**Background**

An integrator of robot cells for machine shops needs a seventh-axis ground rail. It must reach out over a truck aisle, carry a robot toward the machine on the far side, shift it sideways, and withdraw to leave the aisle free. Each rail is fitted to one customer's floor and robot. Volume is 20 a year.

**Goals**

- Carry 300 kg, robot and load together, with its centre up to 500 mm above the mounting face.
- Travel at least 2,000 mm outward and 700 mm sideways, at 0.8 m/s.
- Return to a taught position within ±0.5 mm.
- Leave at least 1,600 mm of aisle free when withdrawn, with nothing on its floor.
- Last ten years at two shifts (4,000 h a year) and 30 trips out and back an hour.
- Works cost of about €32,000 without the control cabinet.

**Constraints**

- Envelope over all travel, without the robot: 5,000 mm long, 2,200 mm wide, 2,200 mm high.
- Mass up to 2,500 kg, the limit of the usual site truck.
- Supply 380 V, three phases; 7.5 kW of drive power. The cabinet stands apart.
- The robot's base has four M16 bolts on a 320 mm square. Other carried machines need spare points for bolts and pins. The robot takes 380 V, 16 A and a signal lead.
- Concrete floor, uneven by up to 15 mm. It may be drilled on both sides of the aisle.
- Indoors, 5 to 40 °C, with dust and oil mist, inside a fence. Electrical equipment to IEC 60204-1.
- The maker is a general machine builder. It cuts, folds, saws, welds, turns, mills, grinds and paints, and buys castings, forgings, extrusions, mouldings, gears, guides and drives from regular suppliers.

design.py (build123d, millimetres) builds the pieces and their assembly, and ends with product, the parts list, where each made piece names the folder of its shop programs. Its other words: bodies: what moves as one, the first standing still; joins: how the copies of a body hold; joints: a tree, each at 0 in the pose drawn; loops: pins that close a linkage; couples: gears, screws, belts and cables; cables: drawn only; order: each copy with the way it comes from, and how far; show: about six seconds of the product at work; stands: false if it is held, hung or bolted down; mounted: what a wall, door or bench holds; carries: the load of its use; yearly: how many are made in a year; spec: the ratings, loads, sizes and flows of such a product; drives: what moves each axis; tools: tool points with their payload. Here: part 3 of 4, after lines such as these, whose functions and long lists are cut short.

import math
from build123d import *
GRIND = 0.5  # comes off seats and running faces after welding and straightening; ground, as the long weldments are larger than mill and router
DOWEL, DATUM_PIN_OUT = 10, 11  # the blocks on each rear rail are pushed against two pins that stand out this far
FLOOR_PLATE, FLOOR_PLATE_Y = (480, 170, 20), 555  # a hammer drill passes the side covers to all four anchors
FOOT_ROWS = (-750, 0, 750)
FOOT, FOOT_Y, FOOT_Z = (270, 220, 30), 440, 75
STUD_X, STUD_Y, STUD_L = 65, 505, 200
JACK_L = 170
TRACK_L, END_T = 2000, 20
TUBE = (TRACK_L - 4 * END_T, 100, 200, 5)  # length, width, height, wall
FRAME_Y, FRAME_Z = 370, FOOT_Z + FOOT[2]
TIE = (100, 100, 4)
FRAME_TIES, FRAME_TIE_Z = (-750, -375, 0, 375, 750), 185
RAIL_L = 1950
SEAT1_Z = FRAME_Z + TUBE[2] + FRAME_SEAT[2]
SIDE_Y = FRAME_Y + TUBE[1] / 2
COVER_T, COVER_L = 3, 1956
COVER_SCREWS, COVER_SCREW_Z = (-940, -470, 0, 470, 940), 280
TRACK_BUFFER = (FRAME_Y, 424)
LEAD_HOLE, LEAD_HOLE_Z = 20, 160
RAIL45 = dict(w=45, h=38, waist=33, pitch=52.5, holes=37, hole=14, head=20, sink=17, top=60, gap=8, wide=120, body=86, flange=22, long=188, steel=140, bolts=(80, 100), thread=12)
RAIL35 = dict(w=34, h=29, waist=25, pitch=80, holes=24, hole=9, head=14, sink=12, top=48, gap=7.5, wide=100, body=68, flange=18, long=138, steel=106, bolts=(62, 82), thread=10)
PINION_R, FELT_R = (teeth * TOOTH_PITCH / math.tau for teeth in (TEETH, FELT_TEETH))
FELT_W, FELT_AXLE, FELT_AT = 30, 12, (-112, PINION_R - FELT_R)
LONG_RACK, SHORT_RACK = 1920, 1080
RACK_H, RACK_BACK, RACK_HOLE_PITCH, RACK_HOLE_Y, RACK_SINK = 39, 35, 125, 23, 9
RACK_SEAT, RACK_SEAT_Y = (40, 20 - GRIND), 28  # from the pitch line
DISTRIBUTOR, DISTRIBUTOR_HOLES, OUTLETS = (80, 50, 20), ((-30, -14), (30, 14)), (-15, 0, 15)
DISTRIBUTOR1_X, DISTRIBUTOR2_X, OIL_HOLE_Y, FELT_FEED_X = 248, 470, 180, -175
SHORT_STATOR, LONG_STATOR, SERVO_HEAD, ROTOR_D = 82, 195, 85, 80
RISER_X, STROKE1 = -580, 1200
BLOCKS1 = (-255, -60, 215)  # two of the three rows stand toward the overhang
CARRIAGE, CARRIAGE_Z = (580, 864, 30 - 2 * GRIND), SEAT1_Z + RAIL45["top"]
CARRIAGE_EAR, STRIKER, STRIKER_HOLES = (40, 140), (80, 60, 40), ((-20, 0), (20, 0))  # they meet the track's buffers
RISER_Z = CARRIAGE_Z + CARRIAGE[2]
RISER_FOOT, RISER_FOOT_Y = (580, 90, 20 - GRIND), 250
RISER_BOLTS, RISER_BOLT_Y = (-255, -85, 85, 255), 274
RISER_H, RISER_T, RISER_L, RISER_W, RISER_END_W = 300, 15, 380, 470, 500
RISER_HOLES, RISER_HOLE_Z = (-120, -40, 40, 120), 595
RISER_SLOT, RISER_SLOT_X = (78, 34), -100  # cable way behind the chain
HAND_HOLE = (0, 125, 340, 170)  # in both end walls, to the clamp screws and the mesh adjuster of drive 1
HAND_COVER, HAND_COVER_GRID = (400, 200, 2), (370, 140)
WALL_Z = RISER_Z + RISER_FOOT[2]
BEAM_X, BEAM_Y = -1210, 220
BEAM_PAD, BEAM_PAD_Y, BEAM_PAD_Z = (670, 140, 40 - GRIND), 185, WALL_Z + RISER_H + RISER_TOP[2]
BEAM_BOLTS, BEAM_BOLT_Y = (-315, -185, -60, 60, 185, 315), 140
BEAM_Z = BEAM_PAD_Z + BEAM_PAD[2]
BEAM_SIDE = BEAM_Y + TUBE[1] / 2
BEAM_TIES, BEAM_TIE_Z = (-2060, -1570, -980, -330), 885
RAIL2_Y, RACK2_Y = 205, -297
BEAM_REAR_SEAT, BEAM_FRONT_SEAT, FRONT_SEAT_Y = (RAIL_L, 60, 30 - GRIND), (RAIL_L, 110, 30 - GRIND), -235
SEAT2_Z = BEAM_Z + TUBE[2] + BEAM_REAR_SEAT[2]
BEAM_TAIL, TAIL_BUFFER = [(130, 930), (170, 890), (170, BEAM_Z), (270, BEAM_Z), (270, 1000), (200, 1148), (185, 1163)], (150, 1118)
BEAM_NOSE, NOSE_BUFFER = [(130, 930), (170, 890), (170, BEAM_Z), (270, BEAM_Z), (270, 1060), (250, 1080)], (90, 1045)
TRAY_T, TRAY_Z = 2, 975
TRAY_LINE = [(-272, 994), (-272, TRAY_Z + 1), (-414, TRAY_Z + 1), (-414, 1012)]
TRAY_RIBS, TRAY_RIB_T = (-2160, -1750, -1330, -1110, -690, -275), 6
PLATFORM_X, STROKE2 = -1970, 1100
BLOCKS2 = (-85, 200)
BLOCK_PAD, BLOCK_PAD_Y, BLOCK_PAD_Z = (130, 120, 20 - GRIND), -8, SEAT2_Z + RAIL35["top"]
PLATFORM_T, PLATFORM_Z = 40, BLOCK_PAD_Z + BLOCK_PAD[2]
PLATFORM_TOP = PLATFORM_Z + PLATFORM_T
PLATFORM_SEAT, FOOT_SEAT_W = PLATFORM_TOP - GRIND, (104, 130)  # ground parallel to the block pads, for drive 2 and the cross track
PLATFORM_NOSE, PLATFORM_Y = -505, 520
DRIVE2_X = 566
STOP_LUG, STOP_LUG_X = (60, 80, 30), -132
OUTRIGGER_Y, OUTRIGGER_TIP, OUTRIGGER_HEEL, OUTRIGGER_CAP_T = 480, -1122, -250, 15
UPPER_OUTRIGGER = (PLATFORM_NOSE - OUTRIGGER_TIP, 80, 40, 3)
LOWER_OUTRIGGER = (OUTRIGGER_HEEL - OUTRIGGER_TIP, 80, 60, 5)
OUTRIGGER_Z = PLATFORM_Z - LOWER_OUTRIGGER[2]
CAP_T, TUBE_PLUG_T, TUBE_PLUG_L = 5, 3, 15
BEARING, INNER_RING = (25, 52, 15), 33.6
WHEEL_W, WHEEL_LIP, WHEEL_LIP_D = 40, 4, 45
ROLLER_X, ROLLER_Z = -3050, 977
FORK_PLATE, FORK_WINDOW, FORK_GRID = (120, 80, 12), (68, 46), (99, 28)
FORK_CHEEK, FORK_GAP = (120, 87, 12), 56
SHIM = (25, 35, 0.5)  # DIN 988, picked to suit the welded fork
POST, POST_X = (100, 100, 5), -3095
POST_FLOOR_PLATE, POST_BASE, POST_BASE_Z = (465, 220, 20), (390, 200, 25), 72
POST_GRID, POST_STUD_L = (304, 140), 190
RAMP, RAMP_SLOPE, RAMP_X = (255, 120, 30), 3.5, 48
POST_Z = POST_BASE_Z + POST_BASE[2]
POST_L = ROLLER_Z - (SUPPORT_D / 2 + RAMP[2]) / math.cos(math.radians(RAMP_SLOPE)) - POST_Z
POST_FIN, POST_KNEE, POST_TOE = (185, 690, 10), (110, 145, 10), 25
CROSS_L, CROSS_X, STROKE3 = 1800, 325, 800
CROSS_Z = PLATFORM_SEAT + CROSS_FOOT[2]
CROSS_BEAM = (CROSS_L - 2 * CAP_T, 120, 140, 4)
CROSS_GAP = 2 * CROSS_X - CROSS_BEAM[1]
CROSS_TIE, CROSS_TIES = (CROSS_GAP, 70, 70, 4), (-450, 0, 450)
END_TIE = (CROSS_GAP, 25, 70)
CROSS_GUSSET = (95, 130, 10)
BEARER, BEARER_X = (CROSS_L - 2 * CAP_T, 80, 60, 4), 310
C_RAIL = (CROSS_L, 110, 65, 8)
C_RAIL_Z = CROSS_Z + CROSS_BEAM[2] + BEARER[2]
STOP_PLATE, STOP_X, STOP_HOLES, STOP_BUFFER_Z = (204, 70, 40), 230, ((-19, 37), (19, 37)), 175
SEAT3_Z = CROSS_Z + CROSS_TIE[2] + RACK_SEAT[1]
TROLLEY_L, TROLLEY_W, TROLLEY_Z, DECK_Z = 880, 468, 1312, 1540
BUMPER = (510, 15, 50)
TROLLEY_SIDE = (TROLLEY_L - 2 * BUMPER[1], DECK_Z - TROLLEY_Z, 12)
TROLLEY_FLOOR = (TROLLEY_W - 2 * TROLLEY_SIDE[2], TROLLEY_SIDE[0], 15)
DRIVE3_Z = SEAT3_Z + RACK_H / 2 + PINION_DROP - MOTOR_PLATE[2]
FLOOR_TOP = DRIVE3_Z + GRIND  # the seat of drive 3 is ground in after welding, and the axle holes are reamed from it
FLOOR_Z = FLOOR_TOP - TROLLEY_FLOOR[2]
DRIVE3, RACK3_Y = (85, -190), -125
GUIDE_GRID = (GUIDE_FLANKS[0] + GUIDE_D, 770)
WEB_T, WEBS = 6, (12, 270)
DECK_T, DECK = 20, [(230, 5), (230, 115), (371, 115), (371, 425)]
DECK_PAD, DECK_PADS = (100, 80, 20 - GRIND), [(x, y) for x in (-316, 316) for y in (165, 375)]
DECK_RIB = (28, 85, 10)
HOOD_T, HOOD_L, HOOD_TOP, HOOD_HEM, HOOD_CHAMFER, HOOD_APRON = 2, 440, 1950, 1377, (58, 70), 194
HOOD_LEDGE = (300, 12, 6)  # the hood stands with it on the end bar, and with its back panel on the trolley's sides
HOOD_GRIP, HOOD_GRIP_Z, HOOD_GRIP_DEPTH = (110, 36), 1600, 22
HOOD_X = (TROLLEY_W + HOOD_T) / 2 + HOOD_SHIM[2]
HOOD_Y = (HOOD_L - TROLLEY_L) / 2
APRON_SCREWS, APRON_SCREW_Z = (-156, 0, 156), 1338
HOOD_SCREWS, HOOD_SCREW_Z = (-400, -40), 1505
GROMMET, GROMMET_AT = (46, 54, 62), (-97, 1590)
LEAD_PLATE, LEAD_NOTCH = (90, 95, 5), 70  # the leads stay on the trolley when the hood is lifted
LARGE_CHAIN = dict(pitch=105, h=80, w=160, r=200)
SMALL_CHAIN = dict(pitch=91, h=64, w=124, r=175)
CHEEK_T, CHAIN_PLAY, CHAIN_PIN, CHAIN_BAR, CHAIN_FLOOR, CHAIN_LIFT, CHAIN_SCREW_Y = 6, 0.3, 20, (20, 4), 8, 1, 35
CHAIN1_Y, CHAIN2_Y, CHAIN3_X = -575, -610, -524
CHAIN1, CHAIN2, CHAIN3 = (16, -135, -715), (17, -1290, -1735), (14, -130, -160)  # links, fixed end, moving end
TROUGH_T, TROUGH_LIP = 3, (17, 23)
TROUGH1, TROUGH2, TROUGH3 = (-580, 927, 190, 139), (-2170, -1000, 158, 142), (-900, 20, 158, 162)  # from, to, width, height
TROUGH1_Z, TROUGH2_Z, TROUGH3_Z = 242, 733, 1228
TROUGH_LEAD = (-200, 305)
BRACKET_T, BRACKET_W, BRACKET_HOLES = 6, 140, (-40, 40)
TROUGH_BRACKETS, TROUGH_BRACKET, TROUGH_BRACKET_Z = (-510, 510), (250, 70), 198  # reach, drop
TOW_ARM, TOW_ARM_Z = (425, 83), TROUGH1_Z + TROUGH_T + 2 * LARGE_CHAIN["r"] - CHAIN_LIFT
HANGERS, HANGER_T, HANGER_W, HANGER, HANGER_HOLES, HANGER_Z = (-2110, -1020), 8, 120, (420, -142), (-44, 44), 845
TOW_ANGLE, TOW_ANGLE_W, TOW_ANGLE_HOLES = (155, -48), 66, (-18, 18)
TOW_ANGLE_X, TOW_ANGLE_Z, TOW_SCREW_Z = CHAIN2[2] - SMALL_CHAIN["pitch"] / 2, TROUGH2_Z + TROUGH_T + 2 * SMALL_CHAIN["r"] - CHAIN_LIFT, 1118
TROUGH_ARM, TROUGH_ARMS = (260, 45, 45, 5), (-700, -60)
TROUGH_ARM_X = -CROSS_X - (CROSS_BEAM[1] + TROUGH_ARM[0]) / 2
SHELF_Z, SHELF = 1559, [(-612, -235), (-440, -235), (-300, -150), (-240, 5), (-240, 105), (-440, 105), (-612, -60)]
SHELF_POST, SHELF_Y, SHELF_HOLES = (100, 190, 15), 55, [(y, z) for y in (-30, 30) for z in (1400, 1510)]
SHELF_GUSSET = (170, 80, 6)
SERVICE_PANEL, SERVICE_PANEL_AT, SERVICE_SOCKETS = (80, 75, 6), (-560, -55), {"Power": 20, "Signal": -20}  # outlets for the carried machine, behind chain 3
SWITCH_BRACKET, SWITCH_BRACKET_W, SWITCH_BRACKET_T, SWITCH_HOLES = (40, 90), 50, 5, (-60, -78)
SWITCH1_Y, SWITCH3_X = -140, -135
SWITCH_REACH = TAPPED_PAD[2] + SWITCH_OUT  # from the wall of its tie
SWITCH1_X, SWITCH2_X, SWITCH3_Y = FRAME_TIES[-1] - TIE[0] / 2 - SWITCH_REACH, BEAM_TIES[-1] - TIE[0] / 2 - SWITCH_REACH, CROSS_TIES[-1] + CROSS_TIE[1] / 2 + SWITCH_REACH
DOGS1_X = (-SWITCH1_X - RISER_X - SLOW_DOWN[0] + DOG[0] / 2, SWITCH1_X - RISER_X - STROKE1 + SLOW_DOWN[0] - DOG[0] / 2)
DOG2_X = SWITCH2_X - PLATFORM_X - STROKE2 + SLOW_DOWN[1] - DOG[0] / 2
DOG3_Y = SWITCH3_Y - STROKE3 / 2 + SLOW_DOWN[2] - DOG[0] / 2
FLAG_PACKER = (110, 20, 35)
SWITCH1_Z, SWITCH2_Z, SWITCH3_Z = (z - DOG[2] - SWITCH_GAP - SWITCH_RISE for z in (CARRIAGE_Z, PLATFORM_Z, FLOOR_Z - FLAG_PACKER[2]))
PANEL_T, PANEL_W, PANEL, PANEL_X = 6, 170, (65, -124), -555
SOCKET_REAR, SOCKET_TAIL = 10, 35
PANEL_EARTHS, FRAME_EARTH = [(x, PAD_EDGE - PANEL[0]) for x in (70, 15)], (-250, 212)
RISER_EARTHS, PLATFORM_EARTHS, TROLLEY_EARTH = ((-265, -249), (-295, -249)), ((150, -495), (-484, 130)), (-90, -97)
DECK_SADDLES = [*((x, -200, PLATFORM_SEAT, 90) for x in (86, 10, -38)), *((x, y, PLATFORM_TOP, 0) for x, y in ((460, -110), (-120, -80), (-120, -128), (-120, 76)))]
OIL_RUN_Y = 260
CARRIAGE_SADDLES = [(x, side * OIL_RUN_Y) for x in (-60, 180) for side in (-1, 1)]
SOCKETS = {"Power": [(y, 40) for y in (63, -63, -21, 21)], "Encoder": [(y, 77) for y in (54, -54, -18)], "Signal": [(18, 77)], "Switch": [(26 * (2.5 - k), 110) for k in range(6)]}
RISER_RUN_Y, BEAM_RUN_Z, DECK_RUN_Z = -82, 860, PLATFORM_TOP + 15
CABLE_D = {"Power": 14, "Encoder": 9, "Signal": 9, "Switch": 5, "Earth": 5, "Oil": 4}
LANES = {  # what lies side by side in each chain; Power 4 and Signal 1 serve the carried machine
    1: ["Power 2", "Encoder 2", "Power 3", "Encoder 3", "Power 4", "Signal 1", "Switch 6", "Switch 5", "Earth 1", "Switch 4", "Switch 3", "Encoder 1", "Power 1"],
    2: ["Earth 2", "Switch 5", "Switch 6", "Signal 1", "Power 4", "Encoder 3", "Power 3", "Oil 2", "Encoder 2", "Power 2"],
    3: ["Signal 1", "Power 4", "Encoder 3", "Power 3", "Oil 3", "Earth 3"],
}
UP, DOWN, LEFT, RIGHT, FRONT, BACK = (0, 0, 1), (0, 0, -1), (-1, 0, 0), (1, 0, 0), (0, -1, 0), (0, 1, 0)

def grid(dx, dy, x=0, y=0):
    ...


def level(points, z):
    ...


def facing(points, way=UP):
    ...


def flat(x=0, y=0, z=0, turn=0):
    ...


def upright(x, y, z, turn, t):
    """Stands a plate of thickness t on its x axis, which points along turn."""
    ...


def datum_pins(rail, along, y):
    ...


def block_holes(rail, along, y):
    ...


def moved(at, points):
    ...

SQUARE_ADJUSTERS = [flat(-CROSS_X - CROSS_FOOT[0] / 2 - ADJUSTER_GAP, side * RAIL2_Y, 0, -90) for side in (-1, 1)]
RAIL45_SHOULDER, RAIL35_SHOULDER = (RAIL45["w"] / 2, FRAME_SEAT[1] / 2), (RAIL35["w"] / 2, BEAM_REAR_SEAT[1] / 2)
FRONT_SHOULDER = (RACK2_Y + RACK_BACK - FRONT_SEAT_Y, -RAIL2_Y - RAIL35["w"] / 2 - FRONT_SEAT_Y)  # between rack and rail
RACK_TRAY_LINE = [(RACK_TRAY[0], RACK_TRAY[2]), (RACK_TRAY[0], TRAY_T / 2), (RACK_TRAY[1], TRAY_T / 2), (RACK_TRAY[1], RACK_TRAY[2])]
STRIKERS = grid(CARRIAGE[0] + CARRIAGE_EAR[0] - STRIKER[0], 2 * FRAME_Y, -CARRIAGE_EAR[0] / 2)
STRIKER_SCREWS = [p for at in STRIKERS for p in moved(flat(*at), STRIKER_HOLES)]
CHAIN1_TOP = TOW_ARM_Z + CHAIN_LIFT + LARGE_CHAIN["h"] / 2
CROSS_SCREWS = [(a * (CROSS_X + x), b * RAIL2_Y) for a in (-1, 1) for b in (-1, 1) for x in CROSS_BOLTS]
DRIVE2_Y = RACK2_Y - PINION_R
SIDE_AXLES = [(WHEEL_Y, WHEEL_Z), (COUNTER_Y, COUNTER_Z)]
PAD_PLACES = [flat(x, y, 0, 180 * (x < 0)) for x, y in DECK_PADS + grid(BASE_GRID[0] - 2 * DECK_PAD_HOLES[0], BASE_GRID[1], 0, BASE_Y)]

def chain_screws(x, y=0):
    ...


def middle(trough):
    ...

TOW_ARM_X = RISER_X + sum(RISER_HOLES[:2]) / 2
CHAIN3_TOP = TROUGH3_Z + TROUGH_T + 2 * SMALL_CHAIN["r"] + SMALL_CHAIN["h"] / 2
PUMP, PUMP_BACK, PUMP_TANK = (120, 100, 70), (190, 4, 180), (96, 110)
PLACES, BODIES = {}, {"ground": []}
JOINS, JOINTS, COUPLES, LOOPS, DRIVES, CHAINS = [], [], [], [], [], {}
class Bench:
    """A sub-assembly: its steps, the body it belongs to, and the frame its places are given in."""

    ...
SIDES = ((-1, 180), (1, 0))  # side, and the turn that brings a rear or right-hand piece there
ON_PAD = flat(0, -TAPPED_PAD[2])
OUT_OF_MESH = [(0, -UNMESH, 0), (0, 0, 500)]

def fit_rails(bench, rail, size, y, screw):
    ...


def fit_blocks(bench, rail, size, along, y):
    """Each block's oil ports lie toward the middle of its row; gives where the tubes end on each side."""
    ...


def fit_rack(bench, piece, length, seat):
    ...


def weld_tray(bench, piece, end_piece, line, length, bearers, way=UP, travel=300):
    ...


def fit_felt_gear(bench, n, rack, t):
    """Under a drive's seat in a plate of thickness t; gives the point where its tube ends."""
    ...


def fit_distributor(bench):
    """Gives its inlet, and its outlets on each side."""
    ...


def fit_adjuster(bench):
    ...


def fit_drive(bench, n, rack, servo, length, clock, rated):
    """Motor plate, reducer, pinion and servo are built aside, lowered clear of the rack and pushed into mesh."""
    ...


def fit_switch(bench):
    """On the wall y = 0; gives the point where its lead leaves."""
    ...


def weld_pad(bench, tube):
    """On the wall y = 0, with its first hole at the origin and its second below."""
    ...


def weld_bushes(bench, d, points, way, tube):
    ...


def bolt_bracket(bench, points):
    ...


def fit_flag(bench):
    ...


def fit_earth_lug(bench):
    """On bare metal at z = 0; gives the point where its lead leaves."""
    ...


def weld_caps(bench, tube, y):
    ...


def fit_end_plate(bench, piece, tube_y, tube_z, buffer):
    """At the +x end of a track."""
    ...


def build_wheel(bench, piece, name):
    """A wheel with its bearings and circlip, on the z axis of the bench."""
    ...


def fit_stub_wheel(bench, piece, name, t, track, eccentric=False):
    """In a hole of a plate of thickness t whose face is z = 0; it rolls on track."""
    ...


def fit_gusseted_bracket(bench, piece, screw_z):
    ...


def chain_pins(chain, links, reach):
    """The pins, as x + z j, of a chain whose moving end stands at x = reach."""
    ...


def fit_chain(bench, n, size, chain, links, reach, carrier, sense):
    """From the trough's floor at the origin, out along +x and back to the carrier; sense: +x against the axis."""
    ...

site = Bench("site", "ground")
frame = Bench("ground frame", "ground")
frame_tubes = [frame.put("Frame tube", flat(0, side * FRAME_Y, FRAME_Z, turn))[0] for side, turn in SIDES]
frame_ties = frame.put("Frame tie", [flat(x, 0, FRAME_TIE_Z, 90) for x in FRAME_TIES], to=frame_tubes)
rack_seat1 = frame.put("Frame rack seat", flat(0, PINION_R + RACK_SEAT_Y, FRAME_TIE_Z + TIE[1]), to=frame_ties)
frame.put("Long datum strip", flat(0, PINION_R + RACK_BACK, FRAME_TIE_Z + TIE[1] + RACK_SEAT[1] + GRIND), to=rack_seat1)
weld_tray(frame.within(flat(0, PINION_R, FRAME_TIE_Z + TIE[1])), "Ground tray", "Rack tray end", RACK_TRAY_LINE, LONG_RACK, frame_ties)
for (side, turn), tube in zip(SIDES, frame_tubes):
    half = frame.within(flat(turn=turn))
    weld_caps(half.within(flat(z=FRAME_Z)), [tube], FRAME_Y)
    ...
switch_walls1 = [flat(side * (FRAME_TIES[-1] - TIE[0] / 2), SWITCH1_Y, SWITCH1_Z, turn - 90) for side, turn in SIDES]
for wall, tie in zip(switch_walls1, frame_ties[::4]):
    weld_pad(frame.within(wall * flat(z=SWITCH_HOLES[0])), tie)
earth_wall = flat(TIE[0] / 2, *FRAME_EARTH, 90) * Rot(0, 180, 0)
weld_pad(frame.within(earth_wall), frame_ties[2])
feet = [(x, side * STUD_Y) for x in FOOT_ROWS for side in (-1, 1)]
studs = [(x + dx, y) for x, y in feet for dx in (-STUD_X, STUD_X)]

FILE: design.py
anchored = site.put("Floor plate", [flat(x, side * FLOOR_PLATE_Y, 0, turn) for x in FOOT_ROWS for side, turn in SIDES])  # anchored once the frame stands, before the trough goes on
site.screw("Levelling stud", level(studs, STUD_L))
site.screw("Nut M20", level(studs, FOOT_Z - 3 - 18), travel=180)
site.screw("Washer M20", level(studs, FOOT_Z - 3), travel=180)
site.fit(frame)
site.screw("Nut M24", level(feet, FRAME_Z))
site.screw("Jack bolt", level(feet, FLOOR_PLATE[2] + JACK_L), travel=180)
site.screw("Washer M20", level(studs, FRAME_Z), travel=120)
site.screw("Nut M20", level(studs, FRAME_Z + 3), travel=120)
fit_rails(site.within(flat(z=SEAT1_Z)), RAIL45, 45, FRAME_Y, "Cap screw M12x35")
rack1 = fit_rack(site.within(flat(0, PINION_R, FRAME_TIE_Z + TIE[1] + RACK_SEAT[1])), "Long rack", LONG_RACK, rack_seat1)
for side in (-1, 1):
    site.put("Frame grommet", facing([(0, side * TUBE[1] / 2 - FRAME_Y, LEAD_HOLE_Z)], (0, side, 0)), (0, side, 0), 20, frame_tubes[:1], "snap")
switches1 = [fit_switch(site.within(wall * ON_PAD)) for wall in switch_walls1]
frame_earth = fit_earth_lug(site.within(earth_wall * ON_PAD * Rot(90, 0, 90)))
for k, piece in enumerate(("Earth washer", "Earth washer", "Earth bolt with thread lock")):  # the cabinet's earth conductor goes between the washers
    site.screw(piece, [(TROUGH_BRACKETS[0] + BRACKET_HOLES[1], SIDE_Y + 2 * k, TROUGH_BRACKET_Z)], BACK, 30)
for x, tie in zip(FRAME_TIES[1::2], frame_ties[1::2]):
    site.put("Cable saddle", Pos(x, SWITCH1_Y, FRAME_TIE_Z) * Rot(180, 0, 0), DOWN, 50, [tie], "glue")

# Carriage, drive 1 and riser
stage = site.within(flat(RISER_X), "stage")
block_ports1 = fit_blocks(stage.within(flat(z=SEAT1_Z)), RAIL45, 45, BLOCKS1, FRAME_Y)
carriage = Bench("carriage", "stage", stage.frame * flat(z=CARRIAGE_Z))
carriage_plate = carriage.put("Carriage plate", flat())
carriage.put("Striker", [flat(*p, CARRIAGE[2]) for p in STRIKERS])
carriage.screw("Cap screw M16x60", level(STRIKER_SCREWS, CARRIAGE[2] + STRIKER[2]))
carriage.put("Dowel 10x40", [flat(*p, -DATUM_PIN_OUT) for p in datum_pins(RAIL45, BLOCKS1, FRAME_Y)], DOWN, 40, carriage_plate, "press")
for x in DOGS1_X:
    fit_flag(carriage.within(flat(x, SWITCH1_Y)))
carriage.put("Cable saddle", [Pos(*p) * Rot(180, 0, 0) for p in CARRIAGE_SADDLES], DOWN, 50, carriage_plate, "glue")
felt_port1 = fit_felt_gear(carriage.within(flat(z=CARRIAGE[2])), 1, rack1, CARRIAGE[2])
inlet1, outlets1 = fit_distributor(carriage.within(flat(DISTRIBUTOR1_X, 0, CARRIAGE[2])))
stage.fit(carriage, path=OUT_OF_MESH)
stage.screw("Cap screw M12x45", level(block_holes(RAIL45, BLOCKS1, FRAME_Y), RISER_Z))
plugs1 = fit_drive(stage.within(flat(z=RISER_Z)), 1, rack1, "Long servo", LONG_STATOR, 180, 3300)

riser = Bench("riser", "stage", stage.frame)
riser_feet = riser.put("Riser foot", [flat(0, side * RISER_FOOT_Y, RISER_Z, turn) for side, turn in SIDES])
riser_ends = riser.put("Riser end wall", [upright(side * (RISER_L + RISER_T) / 2, 0, WALL_Z, 90, RISER_T) for side in (-1, 1)], to=riser_feet)
riser_sides, riser_walls = [], list(riser_ends)
for (side, turn), foot in zip(SIDES, riser_feet):
    y = side * (RISER_W - RISER_T) / 2
    riser_sides += riser.put("Riser side wall", upright(0, y, WALL_Z, turn + 180, RISER_T), (0, side, 0), 100, [foot, *riser_ends])
    for (end, heading), wall in zip(SIDES, riser_ends):
        riser_walls += riser.put("Riser gusset", upright(end * (RISER_L / 2 + RISER_T), y, WALL_Z, heading, RISER_T), (end, 0, 0), 100, [foot, wall])
riser_top = riser.put("Riser top plate", flat(z=WALL_Z + RISER_H), to=riser_sides + riser_walls)
for (side, turn), wall in zip(SIDES, riser_sides):
    riser.within(flat(turn=turn + 180)).put("Riser grommet", upright(RISER_SLOT_X, -RISER_W / 2, CHAIN1_TOP, 0, 0), FRONT, 40, [wall], "snap")
stage.fit(riser, travel=550)
stage.screw("Cap screw M16x45", [(x, side * RISER_BOLT_Y, WALL_Z) for x in RISER_BOLTS for side in (-1, 1)])
stage.put("Dowel 10x40", [flat(0, side * RISER_BOLT_Y, WALL_Z - 40) for side in (-1, 1)], UP, 60, carriage_plate, "press")  # all dowels are m6 in H7 holes reamed together: a drive fit
riser_earths = [fit_earth_lug(stage.within(flat(*p, WALL_Z + RISER_H, -90) * Rot(180, 0, 0))) for p in RISER_EARTHS]

# Upper beam
beam = Bench("upper beam", "stage")
beam_tubes, beam_seats = [], []
for (side, turn), tube, seat, seat_y in zip(SIDES, ("Beam front tube", "Beam rear tube"), ("Beam front seat", "Beam rear seat"), (FRONT_SEAT_Y, RAIL2_Y)):
    beam_tubes += beam.put(tube, flat(BEAM_X, side * BEAM_Y, BEAM_Z))
    weld_caps(beam.within(flat(BEAM_X, 0, BEAM_Z)), beam_tubes[-1:], side * BEAM_Y)
    beam.put("Beam pad", flat(RISER_X, side * BEAM_PAD_Y, BEAM_PAD_Z, turn), DOWN, 50, beam_tubes[-1:])
    beam_seats += beam.put(seat, flat(BEAM_X, seat_y, BEAM_Z + TUBE[2]), to=beam_tubes[-1:])
beam.put("Long datum strip", [flat(BEAM_X, FRONT_SEAT_Y + y, SEAT2_Z + GRIND, turn) for y, turn in zip(FRONT_SHOULDER, (0, 180))], to=beam_seats[:1])
beam.put("Long datum strip", flat(BEAM_X, RAIL2_Y + RAIL35_SHOULDER[0], SEAT2_Z + GRIND), to=beam_seats[1:])
beam_ties = beam.put("Beam tie", [flat(x, 0, BEAM_TIE_Z, 90) for x in BEAM_TIES], to=beam_tubes)
weld_bushes(beam, 10, [(x + dx, -BEAM_SIDE, HANGER_Z) for x in HANGERS for dx in HANGER_HOLES], FRONT, beam_tubes[0])
switch_walls2 = [flat(x - side * TIE[0] / 2, 0, SWITCH2_Z, turn - 90) for (side, turn), x in zip(SIDES, BEAM_TIES[1::2])]
for wall, tie in zip(switch_walls2, beam_ties[1::2]):
    weld_pad(beam.within(wall * flat(z=SWITCH_HOLES[0])), tie)
tray_ribs = beam.put("Tray rib", [upright(x, -BEAM_SIDE, TRAY_Z, -90, TRAY_RIB_T) for x in TRAY_RIBS], FRONT, 100, beam_tubes[:1])
weld_tray(beam.within(flat(BEAM_X)), "Drip tray", "Drip tray end", TRAY_LINE, RAIL_L, tray_ribs, LEFT, TRACK_L)
stage.fit(beam)
stage.screw("Cap screw M16x60", [(x, side * BEAM_BOLT_Y, BEAM_Z) for x in BEAM_BOLTS for side in (-1, 1)], travel=65)
stage.put("Dowel 10x60", [flat(0, side * BEAM_BOLT_Y, BEAM_Z - 60) for side in (-1, 1)], UP, 80, riser_top, "press")
upper = site.within(body="stage")
fit_rails(upper.within(flat(BEAM_X, 0, SEAT2_Z)), RAIL35, 35, RAIL2_Y, "Cap screw M8x30")
rack2 = fit_rack(upper.within(flat(BEAM_X, RACK2_Y, SEAT2_Z)), "Long rack", LONG_RACK, beam_seats[:1])
switches2 = [fit_switch(upper.within(wall * ON_PAD)) for wall in switch_walls2]
upper.put("Cable saddle", Pos(BEAM_TIES[2], RISER_RUN_Y, BEAM_TIE_Z) * Rot(180, 0, 0), DOWN, 100, beam_ties[2:3], "glue")

# Platform, support rollers and drive 2
platform = site.within(flat(PLATFORM_X), "platform")
block_ports2 = fit_blocks(platform.within(flat(z=SEAT2_Z)), RAIL35, 35, BLOCKS2, RAIL2_Y)
table = Bench("platform", "platform", platform.frame)
platform_plate = table.put("Platform plate", flat(z=PLATFORM_Z))
block_pads = table.put("Block pad", [flat(x, side * RAIL2_Y, BLOCK_PAD_Z) for x in BLOCKS2 for side in (-1, 1)], DOWN, 50, platform_plate)
table.put("Stop lug", [upright(STOP_LUG_X, side * NOSE_BUFFER[0], PLATFORM_Z - STOP_LUG[1] / 2, 90, STOP_LUG[2]) for side in (-1, 1)], DOWN, 50, platform_plate)

for y in (-OUTRIGGER_Y, OUTRIGGER_Y):
    tubes = table.put("Lower outrigger", flat(OUTRIGGER_TIP + LOWER_OUTRIGGER[0] / 2, y, OUTRIGGER_Z), DOWN, 100, platform_plate)
    tubes = tubes + table.put("Upper outrigger", flat(OUTRIGGER_TIP + UPPER_OUTRIGGER[0] / 2, y, PLATFORM_Z), UP, 100, platform_plate + tubes)
    table.put("Outrigger cap", upright(OUTRIGGER_TIP - OUTRIGGER_CAP_T / 2, y, OUTRIGGER_Z, 90, OUTRIGGER_CAP_T), LEFT, 50, tubes)
    weld_bushes(table, 8, level(grid(*FORK_GRID, ROLLER_X - PLATFORM_X, y)[2:], OUTRIGGER_Z), DOWN, tubes[0])
for k, (side, turn) in enumerate(SIDES, 1):
    table.put("Outrigger end insert", upright(OUTRIGGER_HEEL, side * OUTRIGGER_Y, OUTRIGGER_Z + LOWER_OUTRIGGER[2] / 2, 90, 0), RIGHT, 50, [f"Lower outrigger-{k}"], "press")
    fork = Bench(f"roller fork {k}", "platform", flat(ROLLER_X, side * OUTRIGGER_Y, 0, turn))
    fork_plate = fork.put("Fork plate", flat(z=OUTRIGGER_Z - FORK_PLATE[2]))
    fork.put("Fork cheek", [upright(0, s * (FORK_GAP + FORK_CHEEK[2]) / 2, ROLLER_Z, 0, FORK_CHEEK[2]) for s in (-1, 1)], DOWN, 50, fork_plate)
    table.fit(fork, DOWN, 100)
    tip = Bench(table.name, "platform", fork.frame, table.steps)
    tip.screw("Cap screw M8x20", level(grid(*FORK_GRID), OUTRIGGER_Z - FORK_PLATE[2]), DOWN)
    pivot = tip.within(Pos(0, 0, ROLLER_Z) * Rot(-90, 0, 0))
    roller = build_wheel(pivot.within(flat(z=-WHEEL_LIP - BEARING[2])), "Support roller", f"support roller {k}")
    for way in (DOWN, UP):
        Bench(roller.name, "platform", pivot.frame, roller.steps).screw("Roller spacer", [(0, 0, way[2] * BEARING[2])], way, 30)
    tip.fit(roller, DOWN, 120)
    pivot.put("Shim ring", [flat(z=-FORK_GAP / 2), flat(z=FORK_GAP / 2 - SHIM[2])], BACK, 120)
    pivot.put("Roller axle", flat(z=-FORK_PLATE[1] / 2), DOWN, 120)
    pivot.screw("Washer M20", [(0, 0, FORK_PLATE[1] / 2)])
    pivot.screw("Lock nut M20", [(0, 0, FORK_PLATE[1] / 2 + 3)])
fit_flag(table.within(flat(DOG2_X, 0, PLATFORM_Z)))
for p, pad in zip(datum_pins(RAIL35, BLOCKS2, RAIL2_Y), block_pads[1::2]):
    table.put("Dowel 10x40", flat(*p, BLOCK_PAD_Z - DATUM_PIN_OUT), DOWN, 40, [pad], "press")
drive2 = flat(DRIVE2_X, DRIVE2_Y, PLATFORM_SEAT)
felt_port2 = fit_felt_gear(table.within(drive2), 2, rack2, PLATFORM_T - GRIND)
platform.fit(table, path=OUT_OF_MESH)
platform.screw("Cap screw M10x75", level(block_holes(RAIL35, BLOCKS2, RAIL2_Y), PLATFORM_SEAT), travel=100)
inlet2, outlets2 = fit_distributor(platform.within(flat(DISTRIBUTOR2_X, 0, PLATFORM_TOP)))
platform_earths = [fit_earth_lug(platform.within(flat(*p, PLATFORM_TOP, turn))) for p, turn in zip(PLATFORM_EARTHS, (0, -90))]
platform.put("Cable saddle", [flat(*at) for at in DECK_SADDLES], UP, 50, platform_plate, "glue")
plugs2 = fit_drive(platform.within(drive2), 2, rack2, "Short servo", SHORT_STATOR, 0, 1650)
fit_end_plate(upper.within(flat(BEAM_X)), "Beam tail plate", BEAM_Y, BEAM_Z, TAIL_BUFFER)
fit_end_plate(upper.within(flat(BEAM_X, turn=180)), "Beam nose plate", BEAM_Y, BEAM_Z, NOSE_BUFFER)
for side, turn in SIDES:
    fit_end_plate(site.within(flat(turn=turn)), "Track end plate", FRAME_Y, FRAME_Z, TRACK_BUFFER)

# Trough and chain 2
upper.put("Trough hanger", [flat(x, -BEAM_SIDE, TROUGH2_Z) for x in HANGERS], FRONT)
bolt_bracket(upper, [(x + dx, -BEAM_SIDE - HANGER_T, HANGER_Z) for x in HANGERS for dx in HANGER_HOLES])
upper.put("Beam trough", flat(middle(TROUGH2), CHAIN2_Y, TROUGH2_Z), FRONT)
upper.screw("Button screw M6x12 with thread lock", level([p for x in HANGERS for p in chain_screws(x, CHAIN2_Y)], TROUGH2_Z + TROUGH_T))
platform.put("Tow angle", flat(TOW_ANGLE_X - PLATFORM_X, -PLATFORM_Y, TOW_ANGLE_Z), FRONT)
bolt_bracket(platform, [(TOW_ANGLE_X - PLATFORM_X + x, -PLATFORM_Y - BRACKET_T, TOW_SCREW_Z) for x in TOW_ANGLE_HOLES])
fit_chain(upper.within(flat(CHAIN2[1], CHAIN2_Y, TROUGH2_Z + TROUGH_T, 180)), 2, "Small", SMALL_CHAIN, CHAIN2[0], CHAIN2[1] - CHAIN2[2], "platform", -1)

# Cross track
cross = Bench("cross track", "platform", platform.frame)
cross_beams = cross.put("Cross beam", [flat(side * CROSS_X, 0, CROSS_Z, 90) for side in (-1, 1)])
cross_ties = cross.put("Cross tie", [flat(0, y, CROSS_Z) for y in CROSS_TIES], to=cross_beams)
end_ties = cross.put("End tie", [flat(0, side * (CROSS_L - END_TIE[1]) / 2, CROSS_Z, turn + 180) for side, turn in SIDES], to=cross_beams)
for x, y in grid(CROSS_GAP - STOP_LUG[2], CROSS_L - 2 * END_TIE[1] - STOP_LUG[1]):
    cross.put("Stop lug", upright(x, y, CROSS_Z + END_TIE[2] - STOP_LUG[0] / 2, 90, STOP_LUG[2]) * flat(turn=90), to=[cross_beams[x > 0], end_ties[y > 0]])
switch_walls3 = [flat(SWITCH3_X, side * (SWITCH3_Y - SWITCH_REACH), SWITCH3_Z, turn + 180) for side, turn in SIDES]
for wall, tie in zip(switch_walls3, cross_ties[::2]):
    weld_pad(cross.within(wall * flat(z=SWITCH_HOLES[0])), tie)
cross_ties = cross_ties + end_ties
guide_bar, = cross.put("Guide bar", flat(0, 0, CROSS_Z + CROSS_TIE[2], 90), to=cross_ties)
rack_seat3 = cross.put("Cross rack seat", flat(DRIVE3[0] + PINION_R + RACK_SEAT_Y, 0, CROSS_Z + CROSS_TIE[2], -90), to=cross_ties)
cross.put("Short datum strip", flat(DRIVE3[0] + PINION_R + RACK_BACK, RACK3_Y, SEAT3_Z + GRIND, -90), to=rack_seat3)
weld_tray(cross.within(flat(DRIVE3[0] + PINION_R, RACK3_Y, CROSS_Z + CROSS_TIE[2], -90)), "Cross tray", "Rack tray end", RACK_TRAY_LINE, SHORT_RACK, cross_ties[:2])
for (side, turn), tube in zip(SIDES, cross_beams):
    half = cross.within(flat(turn=turn))
    bearer = half.put("Rail bearer", flat(BEARER_X, 0, C_RAIL_Z - BEARER[2], 90), to=[tube])
    for end in (-1, 1):
        y = end * (CROSS_L - CAP_T) / 2
        half.put("Cross beam cap", upright(CROSS_X, y, CROSS_Z, 0, CAP_T), (0, end, 0), 50, [tube])
        half.put("Bearer cap", upright(BEARER_X, y, C_RAIL_Z - BEARER[2], 0, CAP_T), (0, end, 0), 50, bearer)
        foot = half.put("Cross foot", flat(CROSS_X, end * RAIL2_Y, PLATFORM_SEAT), DOWN, 50, [tube])
        half.put("Cross gusset", upright(CROSS_X + CROSS_BEAM[1] / 2, end * RAIL2_Y, CROSS_Z, 0, CROSS_GUSSET[2]), RIGHT, 150, [tube, *foot])
    half.put("Wheel channel", upright(BEARER_X + BEARER[1] / 2, 0, C_RAIL_Z + C_RAIL[1] / 2, -90, 0), to=bearer)
arms = cross.put("Trough arm", [flat(TROUGH_ARM_X, y, TROUGH3_Z - TROUGH_ARM[2]) for y in TROUGH_ARMS], LEFT, 150, cross_beams[:1])
for y, arm in zip(TROUGH_ARMS, arms):
    weld_bushes(cross, 6, [(CHAIN3_X + side * CHAIN_SCREW_Y, y, TROUGH3_Z) for side in (-1, 1)], UP, arm)
for y, arm in zip(TROUGH_ARMS, arms):
    cross.put("Trough arm end insert", upright(TROUGH_ARM_X - TROUGH_ARM[0] / 2, y, TROUGH3_Z - TROUGH_ARM[2] / 2, -90, 0), LEFT, 50, [arm], "press")
platform.fit(cross, travel=500)
for at in SQUARE_ADJUSTERS:
    fit_adjuster(platform.within(flat(z=PLATFORM_SEAT) * at))
platform.screw("Cap screw M16x50", level(CROSS_SCREWS, CROSS_Z))
rack3 = fit_rack(platform.within(flat(DRIVE3[0] + PINION_R, RACK3_Y, SEAT3_Z, -90)), "Short rack", SHORT_RACK, rack_seat3)
switches3 = [fit_switch(platform.within(wall * ON_PAD)) for wall in switch_walls3]

# Trolley and drive 3
trolley = platform.within(body="trolley")
car = Bench("trolley", "trolley", trolley.frame)
trolley_floor = car.put("Trolley floor", flat(z=FLOOR_Z))
trolley_sides = car.put("Trolley side", [upright(side * (TROLLEY_W - TROLLEY_SIDE[2]) / 2, 0, TROLLEY_Z, 90, TROLLEY_SIDE[2]) for side in (-1, 1)], to=trolley_floor)
car.put("Trolley end bar", [flat(0, side * (TROLLEY_L - BUMPER[1]) / 2, TROLLEY_Z) for side in (-1, 1)], to=trolley_floor + trolley_sides)
car.put("Deck web", [upright(0, y, FLOOR_TOP, 0, WEB_T) for y in WEBS], to=trolley_floor + trolley_sides)
deck = car.put("Deck", flat(z=DECK_Z), to=trolley_sides)
car.put("Deck pad", [flat(z=DECK_Z + DECK_T) * at for at in PAD_PLACES], to=deck)
flags3 = [flat(SWITCH3_X, side * DOG3_Y, FLOOR_Z - FLAG_PACKER[2], 90) for side in (-1, 1)]
car.put("Flag packer", flags3, DOWN, 50, trolley_floor)
for (side, turn), plate in zip(SIDES, trolley_sides):
    car.put("Deck rib", [Pos(side * TROLLEY_W / 2, y, DECK_Z) * Rot(180, 0, 0) * upright(0, 0, 0, turn, DECK_RIB[2]) for _, y in DECK_PADS[:2]], (side, 0, 0), 150, [plate, *deck])
lead_plate = car.put("Lead plate", upright((LEAD_PLATE[2] - TROLLEY_W) / 2, GROMMET_AT[0], DECK_Z, 90, LEAD_PLATE[2]), to=trolley_sides[:1])
car.put("Trolley grommet", facing([(-TROLLEY_W / 2, *GROMMET_AT)], LEFT), LEFT, 20, lead_plate, "snap")
for k, (side, end) in enumerate(grid(2, 2), 1):
    wheel_at, counter_at = facing([(side * TROLLEY_W / 2, end * y, z) for y, z in SIDE_AXLES], (side, 0, 0))
    channel = f"Wheel channel-{1 + (side > 0)}"
    fit_stub_wheel(car.within(wheel_at), "Trolley wheel", f"trolley wheel {k}", TROLLEY_SIDE[2], channel)
    fit_stub_wheel(car.within(counter_at), "Guide roller", f"counter-roller {k}", TROLLEY_SIDE[2], channel, eccentric=True)
for k, at in enumerate(facing(level(grid(*GUIDE_GRID), FLOOR_Z), DOWN), 1):  # the fixed pair takes the parting force of the teeth
    fit_stub_wheel(car.within(at), "Guide roller", f"guide roller {k}", TROLLEY_FLOOR[2], guide_bar, eccentric=at.position.X < 0)
for at in flags3:
    fit_flag(car.within(at))
drive3 = flat(*DRIVE3, DRIVE3_Z, -90)
felt_port3 = fit_felt_gear(car.within(drive3), 3, rack3, DRIVE3_Z - FLOOR_Z)
trolley_earth = fit_earth_lug(car.within(flat(*TROLLEY_EARTH, FLOOR_TOP, 180)))
tow = Bench("tow bracket", "trolley", trolley.frame)
shelf_face = -TROLLEY_W / 2 - SHELF_POST[2]
shelf_post = tow.put("Shelf upright", upright(shelf_face + SHELF_POST[2] / 2, SHELF_Y, SHELF_Z, 90, SHELF_POST[2]))
shelf = tow.put("Tow shelf", flat(z=SHELF_Z), to=shelf_post)
tow.put("Shelf gusset", Pos(shelf_face, SHELF_Y, SHELF_Z) * Rot(180, 0, 0) * upright(0, 0, 0, 180, SHELF_GUSSET[2]), DOWN, 200, shelf_post + shelf)
tow.put("Shelf packer", flat(CHAIN3_X, CHAIN3[2] - SMALL_CHAIN["pitch"] / 2, SHELF_Z + BRACKET_T), to=shelf)
tow.put("Service panel", upright(*SERVICE_PANEL_AT, SHELF_Z + BRACKET_T, 0, SERVICE_PANEL[2]), to=shelf)
for kind, x in SERVICE_SOCKETS.items():
    tow.screw(f"{kind} outlet", [(SERVICE_PANEL_AT[0] + x, SERVICE_PANEL_AT[1] + SERVICE_PANEL[2] / 2, CHAIN3_TOP)], BACK)
car.fit(tow, LEFT, 200)
car.screw("Cap screw M10x25", [(shelf_face, SHELF_Y + y, z) for y, z in SHELF_HOLES], LEFT)
trolley.fit(car, BACK, (CROSS_L + TROLLEY_L) / 2 + 20)
for side, turn in SIDES:
    stops = platform.within(flat(0, side * CROSS_L / 2, CROSS_Z, turn))
    stops.put("Stop plate", [upright(x, STOP_PLATE[2] / 2, STOP_PLATE[0] / 2, 0, STOP_PLATE[2]) * flat(turn=90) for x in (-STOP_X, STOP_X)], BACK, 50)
    stops.screw("Cap screw M12x60", [(x + dx, STOP_PLATE[2], z) for x in (-STOP_X, STOP_X) for dx, z in STOP_HOLES], BACK)
    stops.screw("Trolley buffer", [(x, 0, STOP_BUFFER_Z) for x in (-STOP_X, STOP_X)], FRONT, 30)
plugs3 = fit_drive(trolley.within(drive3), 3, rack3, "Long servo", LONG_STATOR, 180, 3300)

# Covers, troughs, chains 1 and 3, and hood
for side, turn in SIDES:
    hatch = stage.within(upright(side * (RISER_L / 2 + RISER_T), 0, WALL_Z + HAND_HOLE[1], turn + 90, 0))
    hatch.put("Hand hole cover", flat(), travel=160)
    hatch.screw("Button screw M6x12 with thread lock", level(grid(*HAND_COVER_GRID), HAND_COVER[2]), travel=160)
for side, turn in SIDES:
    half = site.within(flat(turn=turn))
    half.put("Side cover", flat(), BACK)
    half.screw("Button screw M6x12 with thread lock", [(x, SIDE_Y + COVER_T, COVER_SCREW_Z) for x in COVER_SCREWS], BACK)
stage.put("Oil pump", flat(RISER_HOLES[1], RISER_W / 2, RISER_HOLE_Z), BACK)
stage.screw("Cap screw M10x20 with thread lock", [(x, RISER_W / 2 + PUMP_BACK[1], RISER_HOLE_Z) for x in RISER_HOLES[::2]], BACK)
for x in TROUGH_BRACKETS:
    fit_gusseted_bracket(site.within(flat(x, -SIDE_Y, TROUGH1_Z)), "Trough bracket", TROUGH_BRACKET_Z - TROUGH1_Z)
ground_trough = site.put("Ground trough", flat(middle(TROUGH1), CHAIN1_Y, TROUGH1_Z), FRONT)
site.put("Trough grommet", facing([(TROUGH_LEAD[0], CHAIN1_Y + TROUGH1[2] / 2 - TROUGH_T, TROUGH_LEAD[1])], FRONT), FRONT, 20, ground_trough, "snap")
panel = Bench("connector panel", "ground", flat(PANEL_X, CHAIN1_Y, TROUGH1_Z + TROUGH_T, 90))
panel.put("Connector panel", flat(z=PANEL_T))
for kind, places in SOCKETS.items():
    panel.screw(f"{kind} socket", [(x, 0, z) for x, z in places], BACK)
panel_earths = [fit_earth_lug(panel.within(flat(*p, PANEL_T, -90))) for p in PANEL_EARTHS]
site.fit(panel, travel=160)
site.screw("Button screw M6x16 with thread lock", level(chain_screws(TROUGH_BRACKETS[0], CHAIN1_Y), TROUGH1_Z + TROUGH_T + PANEL_T))
site.screw("Button screw M6x12 with thread lock", level(chain_screws(TROUGH_BRACKETS[1], CHAIN1_Y), TROUGH1_Z + TROUGH_T))
fit_gusseted_bracket(upper.within(flat(TOW_ARM_X, -RISER_W / 2, TOW_ARM_Z)), "Tow arm", RISER_HOLE_Z - TOW_ARM_Z)
across = platform.within(flat(CHAIN3_X, 0, TROUGH3_Z, 90))
across.put("Cross trough", flat(middle(TROUGH3)), BACK)
across.screw("Button screw M6x12 with thread lock", level([p for y in TROUGH_ARMS for p in chain_screws(y)], TROUGH_T))
fit_chain(site.within(flat(CHAIN1[1], CHAIN1_Y, TROUGH1_Z + TROUGH_T)), 1, "Large", LARGE_CHAIN, CHAIN1[0], CHAIN1[2] - CHAIN1[1], "stage", 1)
fit_chain(platform.within(flat(CHAIN3_X, CHAIN3[1], TROUGH3_Z + TROUGH_T, -90)), 3, "Small", SMALL_CHAIN, CHAIN3[0], CHAIN3[1] - CHAIN3[2], "trolley", 1)

hood = Bench("hood", "trolley", trolley.frame)
wrapper = hood.put("Hood wrapper", flat(0, HOOD_Y, TROLLEY_Z, 90))
hood_front = hood.put("Hood front", upright(0, HOOD_Y - (HOOD_L + HOOD_T) / 2, TROLLEY_Z, 0, HOOD_T), FRONT, 50, wrapper)
hood.put("Hood back", upright(0, HOOD_Y + (HOOD_L + HOOD_T) / 2, TROLLEY_Z, 0, HOOD_T), BACK, 50, wrapper)
hood.put("Hood ledge", flat(0, (HOOD_LEDGE[1] - TROLLEY_L) / 2, TROLLEY_Z + BUMPER[2]), DOWN, 80, hood_front)
for side in (-1, 1):
    hood.put("Hood grip", upright(side * (HOOD_X + HOOD_T / 2), HOOD_Y, HOOD_GRIP_Z, side * 90, 0), (side, 0, 0), 30, wrapper, "snap")
for side, plate in zip((-1, 1), trolley_sides):
    trolley.put("Hood shim", facing([(side * TROLLEY_W / 2, y, HOOD_SCREW_Z) for y in HOOD_SCREWS], (side, 0, 0)), (side, 0, 0), 30, [plate], "glue")
trolley.fit(hood, travel=600)
trolley.screw("Button screw M6x12 with thread lock", [(x, -TROLLEY_L / 2 - HOOD_T, APRON_SCREW_Z) for x in APRON_SCREWS], FRONT)
for side in (-1, 1):
    trolley.screw("Button screw M6x12 with thread lock", [(side * (HOOD_X + HOOD_T / 2), y, HOOD_SCREW_Z) for y in HOOD_SCREWS], (side, 0, 0))

# Posts: slid under the rollers, raised on their nuts until they bear, then anchored
for k, y in enumerate((-OUTRIGGER_Y, OUTRIGGER_Y), 1):
    post = Bench(f"post {k}", "ground", flat(ROLLER_X, y, POST_Z))
    base = post.put("Post base", flat(POST_X - ROLLER_X, 0, -POST_BASE[2]))
    column = post.put("Post tube", Location(Plane((0, -POST[1] / 2, POST_L / 2), x_dir=UP, z_dir=BACK)), to=base)
    post.put("Post fin", upright(-POST[0] / 2, 0, 0, 180, POST_FIN[2]), LEFT, 200, base + column)
    ramp = post.put("Landing ramp", Pos(0, 0, POST_L) * Rot(0, RAMP_SLOPE, 0) * Pos(RAMP_X, 0, 0), to=column)
    post.put("Post knee", upright(POST[0] / 2, 0, POST_L - POST[0] / 2 * math.tan(math.radians(RAMP_SLOPE)), 0, POST_KNEE[2]), DOWN, 200, column + ramp)
    stand = Bench(f"post stand {k}", "ground", flat(POST_X, y))
    anchored = anchored + stand.put("Post floor plate", flat())
    stand.screw("Post stud", level(grid(*POST_GRID), POST_STUD_L))
    stand.screw("Nut M20", level(grid(*POST_GRID), POST_BASE_Z - 18), travel=150)
    stand.fit(post, travel=150)
    stand.screw("Nut M20", level(grid(*POST_GRID), POST_Z), travel=120)
    site.fit(stand, LEFT)


# Cable and oil runs, laid before the covers go on
def kind_of(lead):
    return lead.split()[0]


def lane(n, lead):
    """Its place across chain n, with even gaps between the leads."""
    sizes, k = [CABLE_D[kind_of(other)] for other in LANES[n]], LANES[n].index(lead)
    room = CHAINS[n]["chain"]["w"] - 4 * CHEEK_T - 2 * CHAIN_PLAY
    return sum(sizes[:k]) + sizes[k] / 2 + (k + 1) * (room - sum(sizes)) / (len(sizes) + 1) - room / 2


def run(body, kind, corners):
    """Points and directions along straight runs, with bends of a little over three diameters of that kind of lead."""
    corners = [Vector(*p) for p in corners]
    ways = [(b - a).normalized() for a, b in zip(corners, corners[1:])]
    points = [(corners[0], ways[0])]
    for corner, before, after in zip(corners[1:], ways, ways[1:]):
        tangent = 3.2 * CABLE_D[kind] * math.tan(math.radians(before.get_angle(after)) / 2)
        points += [(corner - before * tangent, before), (corner + after * tangent, after)]
    return [[body, list(point), list(way)] for point, way in [*points, (corners[-1], ways[-1])]]


def in_chain(n, lead):
    """Through every link, from the chain's mouth on; also gives the point where it leaves."""
    chain, y = CHAINS[n], lane(n, lead)
    pitch, places = chain["chain"]["pitch"], chain["places"]
    stations = [(chain["bodies"][0], places[0], -pitch / 2), *((body, at, pitch / 2) for body, at in zip(chain["bodies"], places))]
    return [[body, moved(at, [(x, y, 0)])[0], list(at.x_axis.direction)] for body, at, x in stations], moved(places[-1], [(pitch, y, 0)])[0]


def from_socket(lead):
    """A lead for chain 1 keeps its socket's height until it is over its lane."""
    kind, number = lead.split()
    x, z = SOCKETS[kind][int(number) - 1]
    points = [(x, -SOCKET_TAIL, z), *([(lane(1, lead), -SOCKET_TAIL - 150, z)] if lead in LANES[1] else [])]
    return [["ground", point, RIGHT] for point in moved(panel.frame, points)]


def to_ground_switch(k, side):
    x, y, _ = switches1[k]
    across, height = SOCKETS["Switch"][k]
    spread, start_y, start_z = 4 * side, CHAIN1_Y + across, TROUGH1_Z + TROUGH_T + height
    hole_x, hole_z, gap_y = TROUGH_LEAD[0] - 1, TROUGH_LEAD[1] + spread, -SIDE_Y - 35
    return from_socket(f"Switch {k + 1}") + [["ground", (hole_x - 130, start_y, start_z + 12), RIGHT]] + run("ground", "Switch", [
        (hole_x - 25, start_y, hole_z), (hole_x, start_y, hole_z), (hole_x, gap_y, hole_z), (spread, gap_y, hole_z), (spread, gap_y, LEAD_HOLE_Z), (spread, y, LEAD_HOLE_Z), (x, y, LEAD_HOLE_Z), switches1[k]])


def to_frame_earth():
    x, y, z = TROUGH_LEAD[0] + 4.5, -SIDE_Y - 28, TROUGH_LEAD[1]
    start, low = panel_earths[0], LEAD_HOLE_Z + 4.5
    return run("ground", "Earth", [start, (x - 200, *start[1:]), (x - 100, start[1] + 4, z), (x, start[1] + 4, z), (x, y, z), (0, y, z), (0, y, low), (0, frame_earth[1], low), (*frame_earth[:2], low), frame_earth])


def off_chain1(lead, rest):
    """Through chain 1 and over the tow arm; all leads of a bundle bend like its thickest."""
    links, (x, y, z) = in_chain(1, lead)
    turn_x = x - 106 + lane(1, lead)
    return links + run("stage", "Power", [(x, y, z), (turn_x, y, z), (turn_x, -440, z), *rest])


def into_riser(lead, slot_x, rest):
    return from_socket(lead) + off_chain1(lead, [(slot_x, -290, CHAIN1_TOP), (slot_x, RISER_RUN_Y, CHAIN1_TOP), *rest])


def to_beam_switch(lead, slot_x, plug):
    return into_riser(lead, slot_x, [(slot_x, RISER_RUN_Y, BEAM_RUN_Z), ((slot_x + plug[0]) / 2, RISER_RUN_Y, BEAM_RUN_Z)])[:-1] + run("stage", "Switch", [
        ((slot_x + plug[0]) / 2, RISER_RUN_Y, BEAM_RUN_Z), (plug[0], RISER_RUN_Y, BEAM_RUN_Z), (*plug[:2], BEAM_RUN_Z), plug])


def to_riser_earth():
    start, (x, y, z) = panel_earths[1], riser_earths[0]
    return [["ground", start, RIGHT], ["ground", (start[0] + 120, *start[1:]), RIGHT]] + off_chain1("Earth 1", [(x, y - 50, z), (x, y, z)])


def off_chain2(lead, height, rest, bend="Power"):
    """Through chain 2, over the platform's front edge and on under the cross track."""
    links, (x, y, z) = in_chain(2, lead)
    turn_x, lift = x + 97 + lane(2, lead), (height - z) / 3
    return links + run("platform", "Power", [(x, y, z), (turn_x, y, z + lift), (turn_x, -PLATFORM_Y, height)])[:-1] + run("platform", bend, [
        (turn_x, -PLATFORM_Y + 8, height), (turn_x, rest[0][1], height), *rest])


def onto_platform(lead, height, rest, bend="Power"):
    links, (x, y, z) = in_chain(1, lead)
    bridge = [["stage", (x - 20, y, z), LEFT], ["stage", (TROUGH2[1] + 50, CHAIN2_Y - lane(2, lead), CHAIN2_LOW), LEFT]]
    return from_socket(lead) + links + bridge + off_chain2(lead, height, rest, bend)


def deck_lane(lead):
    return lane(2, lead) - 332


def to_servo2(lead, offset, plug):
    x, y, rise_x = PLATFORM_X + 98 - offset, -120 + offset, plug[0] - 100
    return onto_platform(lead, DECK_RUN_Z, level([(x, deck_lane(lead)), (x, y), (rise_x, y)], DECK_RUN_Z) + [(rise_x, y, plug[2]), (plug[0], y, plug[2]), plug])


def onto_trolley(lead, offset):
    """Across the platform and through chain 3; also gives the point where it leaves."""
    links, end = in_chain(3, lead)
    x, y, turn_y = PLATFORM_X + 20 - offset, -70 - offset, TROUGH3[1] + 60
    return onto_platform(lead, DECK_RUN_Z, level([(x, deck_lane(lead)), (x, y), (end[0], y), (end[0], turn_y)], DECK_RUN_Z) + level([(end[0], turn_y), (end[0], 0)], CHAIN3_LOW)) + links, end


def to_servo3(lead, offset, plug):
    way, (x3, y3, z3) = onto_trolley(lead, offset)
    rise_x, y, z = PLATFORM_X - 100, plug[1], GROMMET_AT[1]
    return way + run("trolley", "Power", [(x3, y3, z3), (x3, y, z3), (x3 + 90, y, z), (rise_x, y, z), (rise_x, y, plug[2]), plug])


def to_outlet(lead, offset):
    way, end = onto_trolley(lead, offset)
    x, y = SERVICE_PANEL_AT
    return way + [["trolley", end, BACK], ["trolley", (PLATFORM_X + x + SERVICE_SOCKETS[kind_of(lead)], y + SERVICE_PANEL[2] / 2 - SOCKET_TAIL, CHAIN3_TOP), BACK]]


def to_cross_switch(k):
    x, y, _ = switches3[k]
    z = PLATFORM_TOP + 4
    return onto_platform(f"Switch {5 + k}", z, [(x, -480 + 12 * k, z), (x, y, z), switches3[k]], "Switch")


def to_platform_earth():
    (x, y, z), lug = riser_earths[1], platform_earths[0]
    lane_y = CHAIN2_Y - lane(2, "Earth 2")
    return run("stage", "Earth", [(x, y, z), (x, y - 60, z), (x, lane_y, CHAIN2_LOW), (TROUGH2[1] + 50, lane_y, CHAIN2_LOW)]) + off_chain2("Earth 2", lug[2], [lug], "Earth")


def into_hood(lead, rise, rest):
    """Through chain 3 and the grommet, above or below the leads of servo 3."""
    links, (x, y, z) = in_chain(3, lead)
    turn_y, height = y + 60 - lane(3, lead), GROMMET_AT[1] + rise
    return links + run("trolley", kind_of(lead), [(x, y, z), (x, turn_y, z), (x + 110, turn_y, height), (x + 200, GROMMET_AT[0], height), (rest[0][0], GROMMET_AT[0], height), *rest])


def to_trolley_earth():
    lug, x, turn_y = platform_earths[1], PLATFORM_X + CHAIN3_X + lane(3, "Earth 3"), TROUGH3[1] + 60
    return run("platform", "Earth", [lug, (x, turn_y, lug[2]), *level([(x, turn_y), (x, 0)], CHAIN3_LOW)]) + into_hood("Earth 3", -14, [(trolley_earth[0] - 50, *trolley_earth[1:]), trolley_earth])


def from_pump(k, rest):
    """Out of one of the pump's three outlets and in through the riser's rear slot."""
    x, y = RISER_X - RISER_SLOT_X + OUTLETS[k], (RISER_W + PUMP[1]) / 2 + OUTLETS[k]
    return run("stage", "Oil", level([(RISER_X + RISER_HOLES[1] + PUMP[0] / 2, y), (x, y), (x, rest[0][1])], CHAIN1_TOP) + rest)


def to_carriage_block(side, k):
    start, end = outlets1[side][k], block_ports1[side][k]
    y = side * (OIL_RUN_Y + OUTLETS[k] / 2)
    return run("stage", "Oil", [start, (start[0], side * OIL_HOLE_Y, start[2]), *level([(start[0], side * OIL_HOLE_Y), (start[0], y), (end[0], y)], end[2]), end])

def to_platform_distributor():
    x, lane_y, deck_x = slot_x - 32, CHAIN2_Y - lane(2, "Oil 2"), PLATFORM_X + 70
    high = CHAIN2_LOW + 25
    return from_pump(1, [(x, 150, CHAIN1_TOP), (x, -280, CHAIN1_TOP), (x - 60, -380, high), (x - 150, lane_y, high), (TROUGH2[1], lane_y, high)]) + off_chain2(
        "Oil 2", DECK_RUN_Z, [(deck_x, deck_lane("Oil 2"), DECK_RUN_Z), (deck_x, inlet2[1], DECK_RUN_Z), (inlet2[0] - 60, *inlet2[1:]), inlet2])


def under_platform(side, k, x, rest):
    """From the second distributor back to x, and down through the platform's middle window."""
    start, y = outlets2[side][k], side * (68 + OUTLETS[k] / 2)
    return run("platform", "Oil", [start, (start[0], y, start[2]), (x, y, start[2]), (x, y, rest[0][2]), *rest])


def to_felt_gear3():
    start, x, y = outlets2[1][2], PLATFORM_X + CHAIN3_X + lane(3, "Oil 3"), 68 + OUTLETS[2] / 2
    feed_y, high = DRIVE3[1] - FELT_FEED_X, FLOOR_TOP + 40
    return run("platform", "Oil", [start, (start[0], y, start[2]), (x, y, start[2]), *level([(x, y), (x, 0)], CHAIN3_LOW)]) + into_hood("Oil 3", 14, [
        (PLATFORM_X - 180, feed_y, GROMMET_AT[1] + 14), (PLATFORM_X - 180, feed_y, high), (felt_port3[0], feed_y, high), (felt_port3[0], feed_y, felt_port3[2]), felt_port3])


CHAIN2_LOW, CHAIN3_LOW = (z + TROUGH_T + SMALL_CHAIN["h"] / 2 for z in (TROUGH2_Z, TROUGH3_Z))
slot_x, feed1_x, feed2_x, inlet_x = RISER_X + RISER_SLOT_X, RISER_X + FELT_FEED_X, PLATFORM_X + 360, inlet1[0] - 20
LEADS = [
    *((kind, into_riser(f"{kind} 1", plug[0], [(plug[0], RISER_RUN_Y, plug[2]), plug])) for kind, plug in zip(("Power", "Encoder"), plugs1)),
    ("Power", to_servo2("Power 2", 0, plugs2[0])),
    ("Encoder", to_servo2("Encoder 2", 18, plugs2[1])),
    ("Power", to_servo3("Power 3", 0, plugs3[0])),
    ("Encoder", to_servo3("Encoder 3", 20, plugs3[1])),
    ("Power", to_outlet("Power 4", 48)),
    ("Signal", to_outlet("Signal 1", 68)),
    ("Switch", to_ground_switch(0, -1)),
    ("Switch", to_ground_switch(1, 1)),
    ("Switch", to_beam_switch("Switch 3", slot_x - 18, switches2[1])),
    ("Switch", to_beam_switch("Switch 4", slot_x - 26, switches2[0])),
    ("Switch", to_cross_switch(0)),
    ("Switch", to_cross_switch(1)),
    ("Earth", to_frame_earth()),
    ("Earth", to_riser_earth()),
    ("Earth", to_platform_earth()),
    ("Earth", to_trolley_earth()),
    ("Oil", from_pump(0, [(feed1_x, 165, CHAIN1_TOP), (feed1_x, 165, WALL_Z), (feed1_x, FELT_AT[1], WALL_Z), (feed1_x, *felt_port1[1:]), felt_port1])),
    ("Oil", to_platform_distributor()),
    ("Oil", from_pump(2, [(inlet_x, 165, CHAIN1_TOP), (inlet_x, 165, inlet1[2]), (inlet_x, *inlet1[1:]), inlet1])),
    *(("Oil", to_carriage_block(side, k)) for side in (-1, 1) for k in range(len(BLOCKS1))),
    *(("Oil", under_platform(side, k, port[0], [port])) for side in (-1, 1) for k, port in enumerate(block_ports2[side])),
    ("Oil", under_platform(-1, 2, feed2_x, [(feed2_x, *felt_port2[1:]), felt_port2])),
    ("Oil", to_felt_gear3()),
]


def chain_pose(n, travel):
    """The hinges of a chain as it rolls after its axis."""
    c = CHAINS[n]
    turns = [now - drawn for now, drawn in zip(chain_pins(c["chain"], c["links"], c["reach"] + c["sense"] * travel)[1], c["slopes"])]
    return {body: b - a for body, a, b in zip(c["bodies"][1:-1], turns, turns[1:])}


def work_cycle(*stations, rate=12):
    show, start = [], (0, 0, 0)
    for *goal, seconds in stations:
        count = round(seconds * rate)
        for k in range(1, count + 1):
            share, move = (1 - math.cos(math.pi * k / count)) / 2, {}
            for n, (a, b) in enumerate(zip(start, goal), 1):
                if a != b:
                    move |= {f"axis {n}": a + (b - a) * share, **chain_pose(n, a + (b - a) * share)}
            show.append({"move": move, "seconds": 1 / rate, "steady": True})
        start = goal
    return show


def copies(name, piece):
    return [at * piece for at in PLACES[name]]
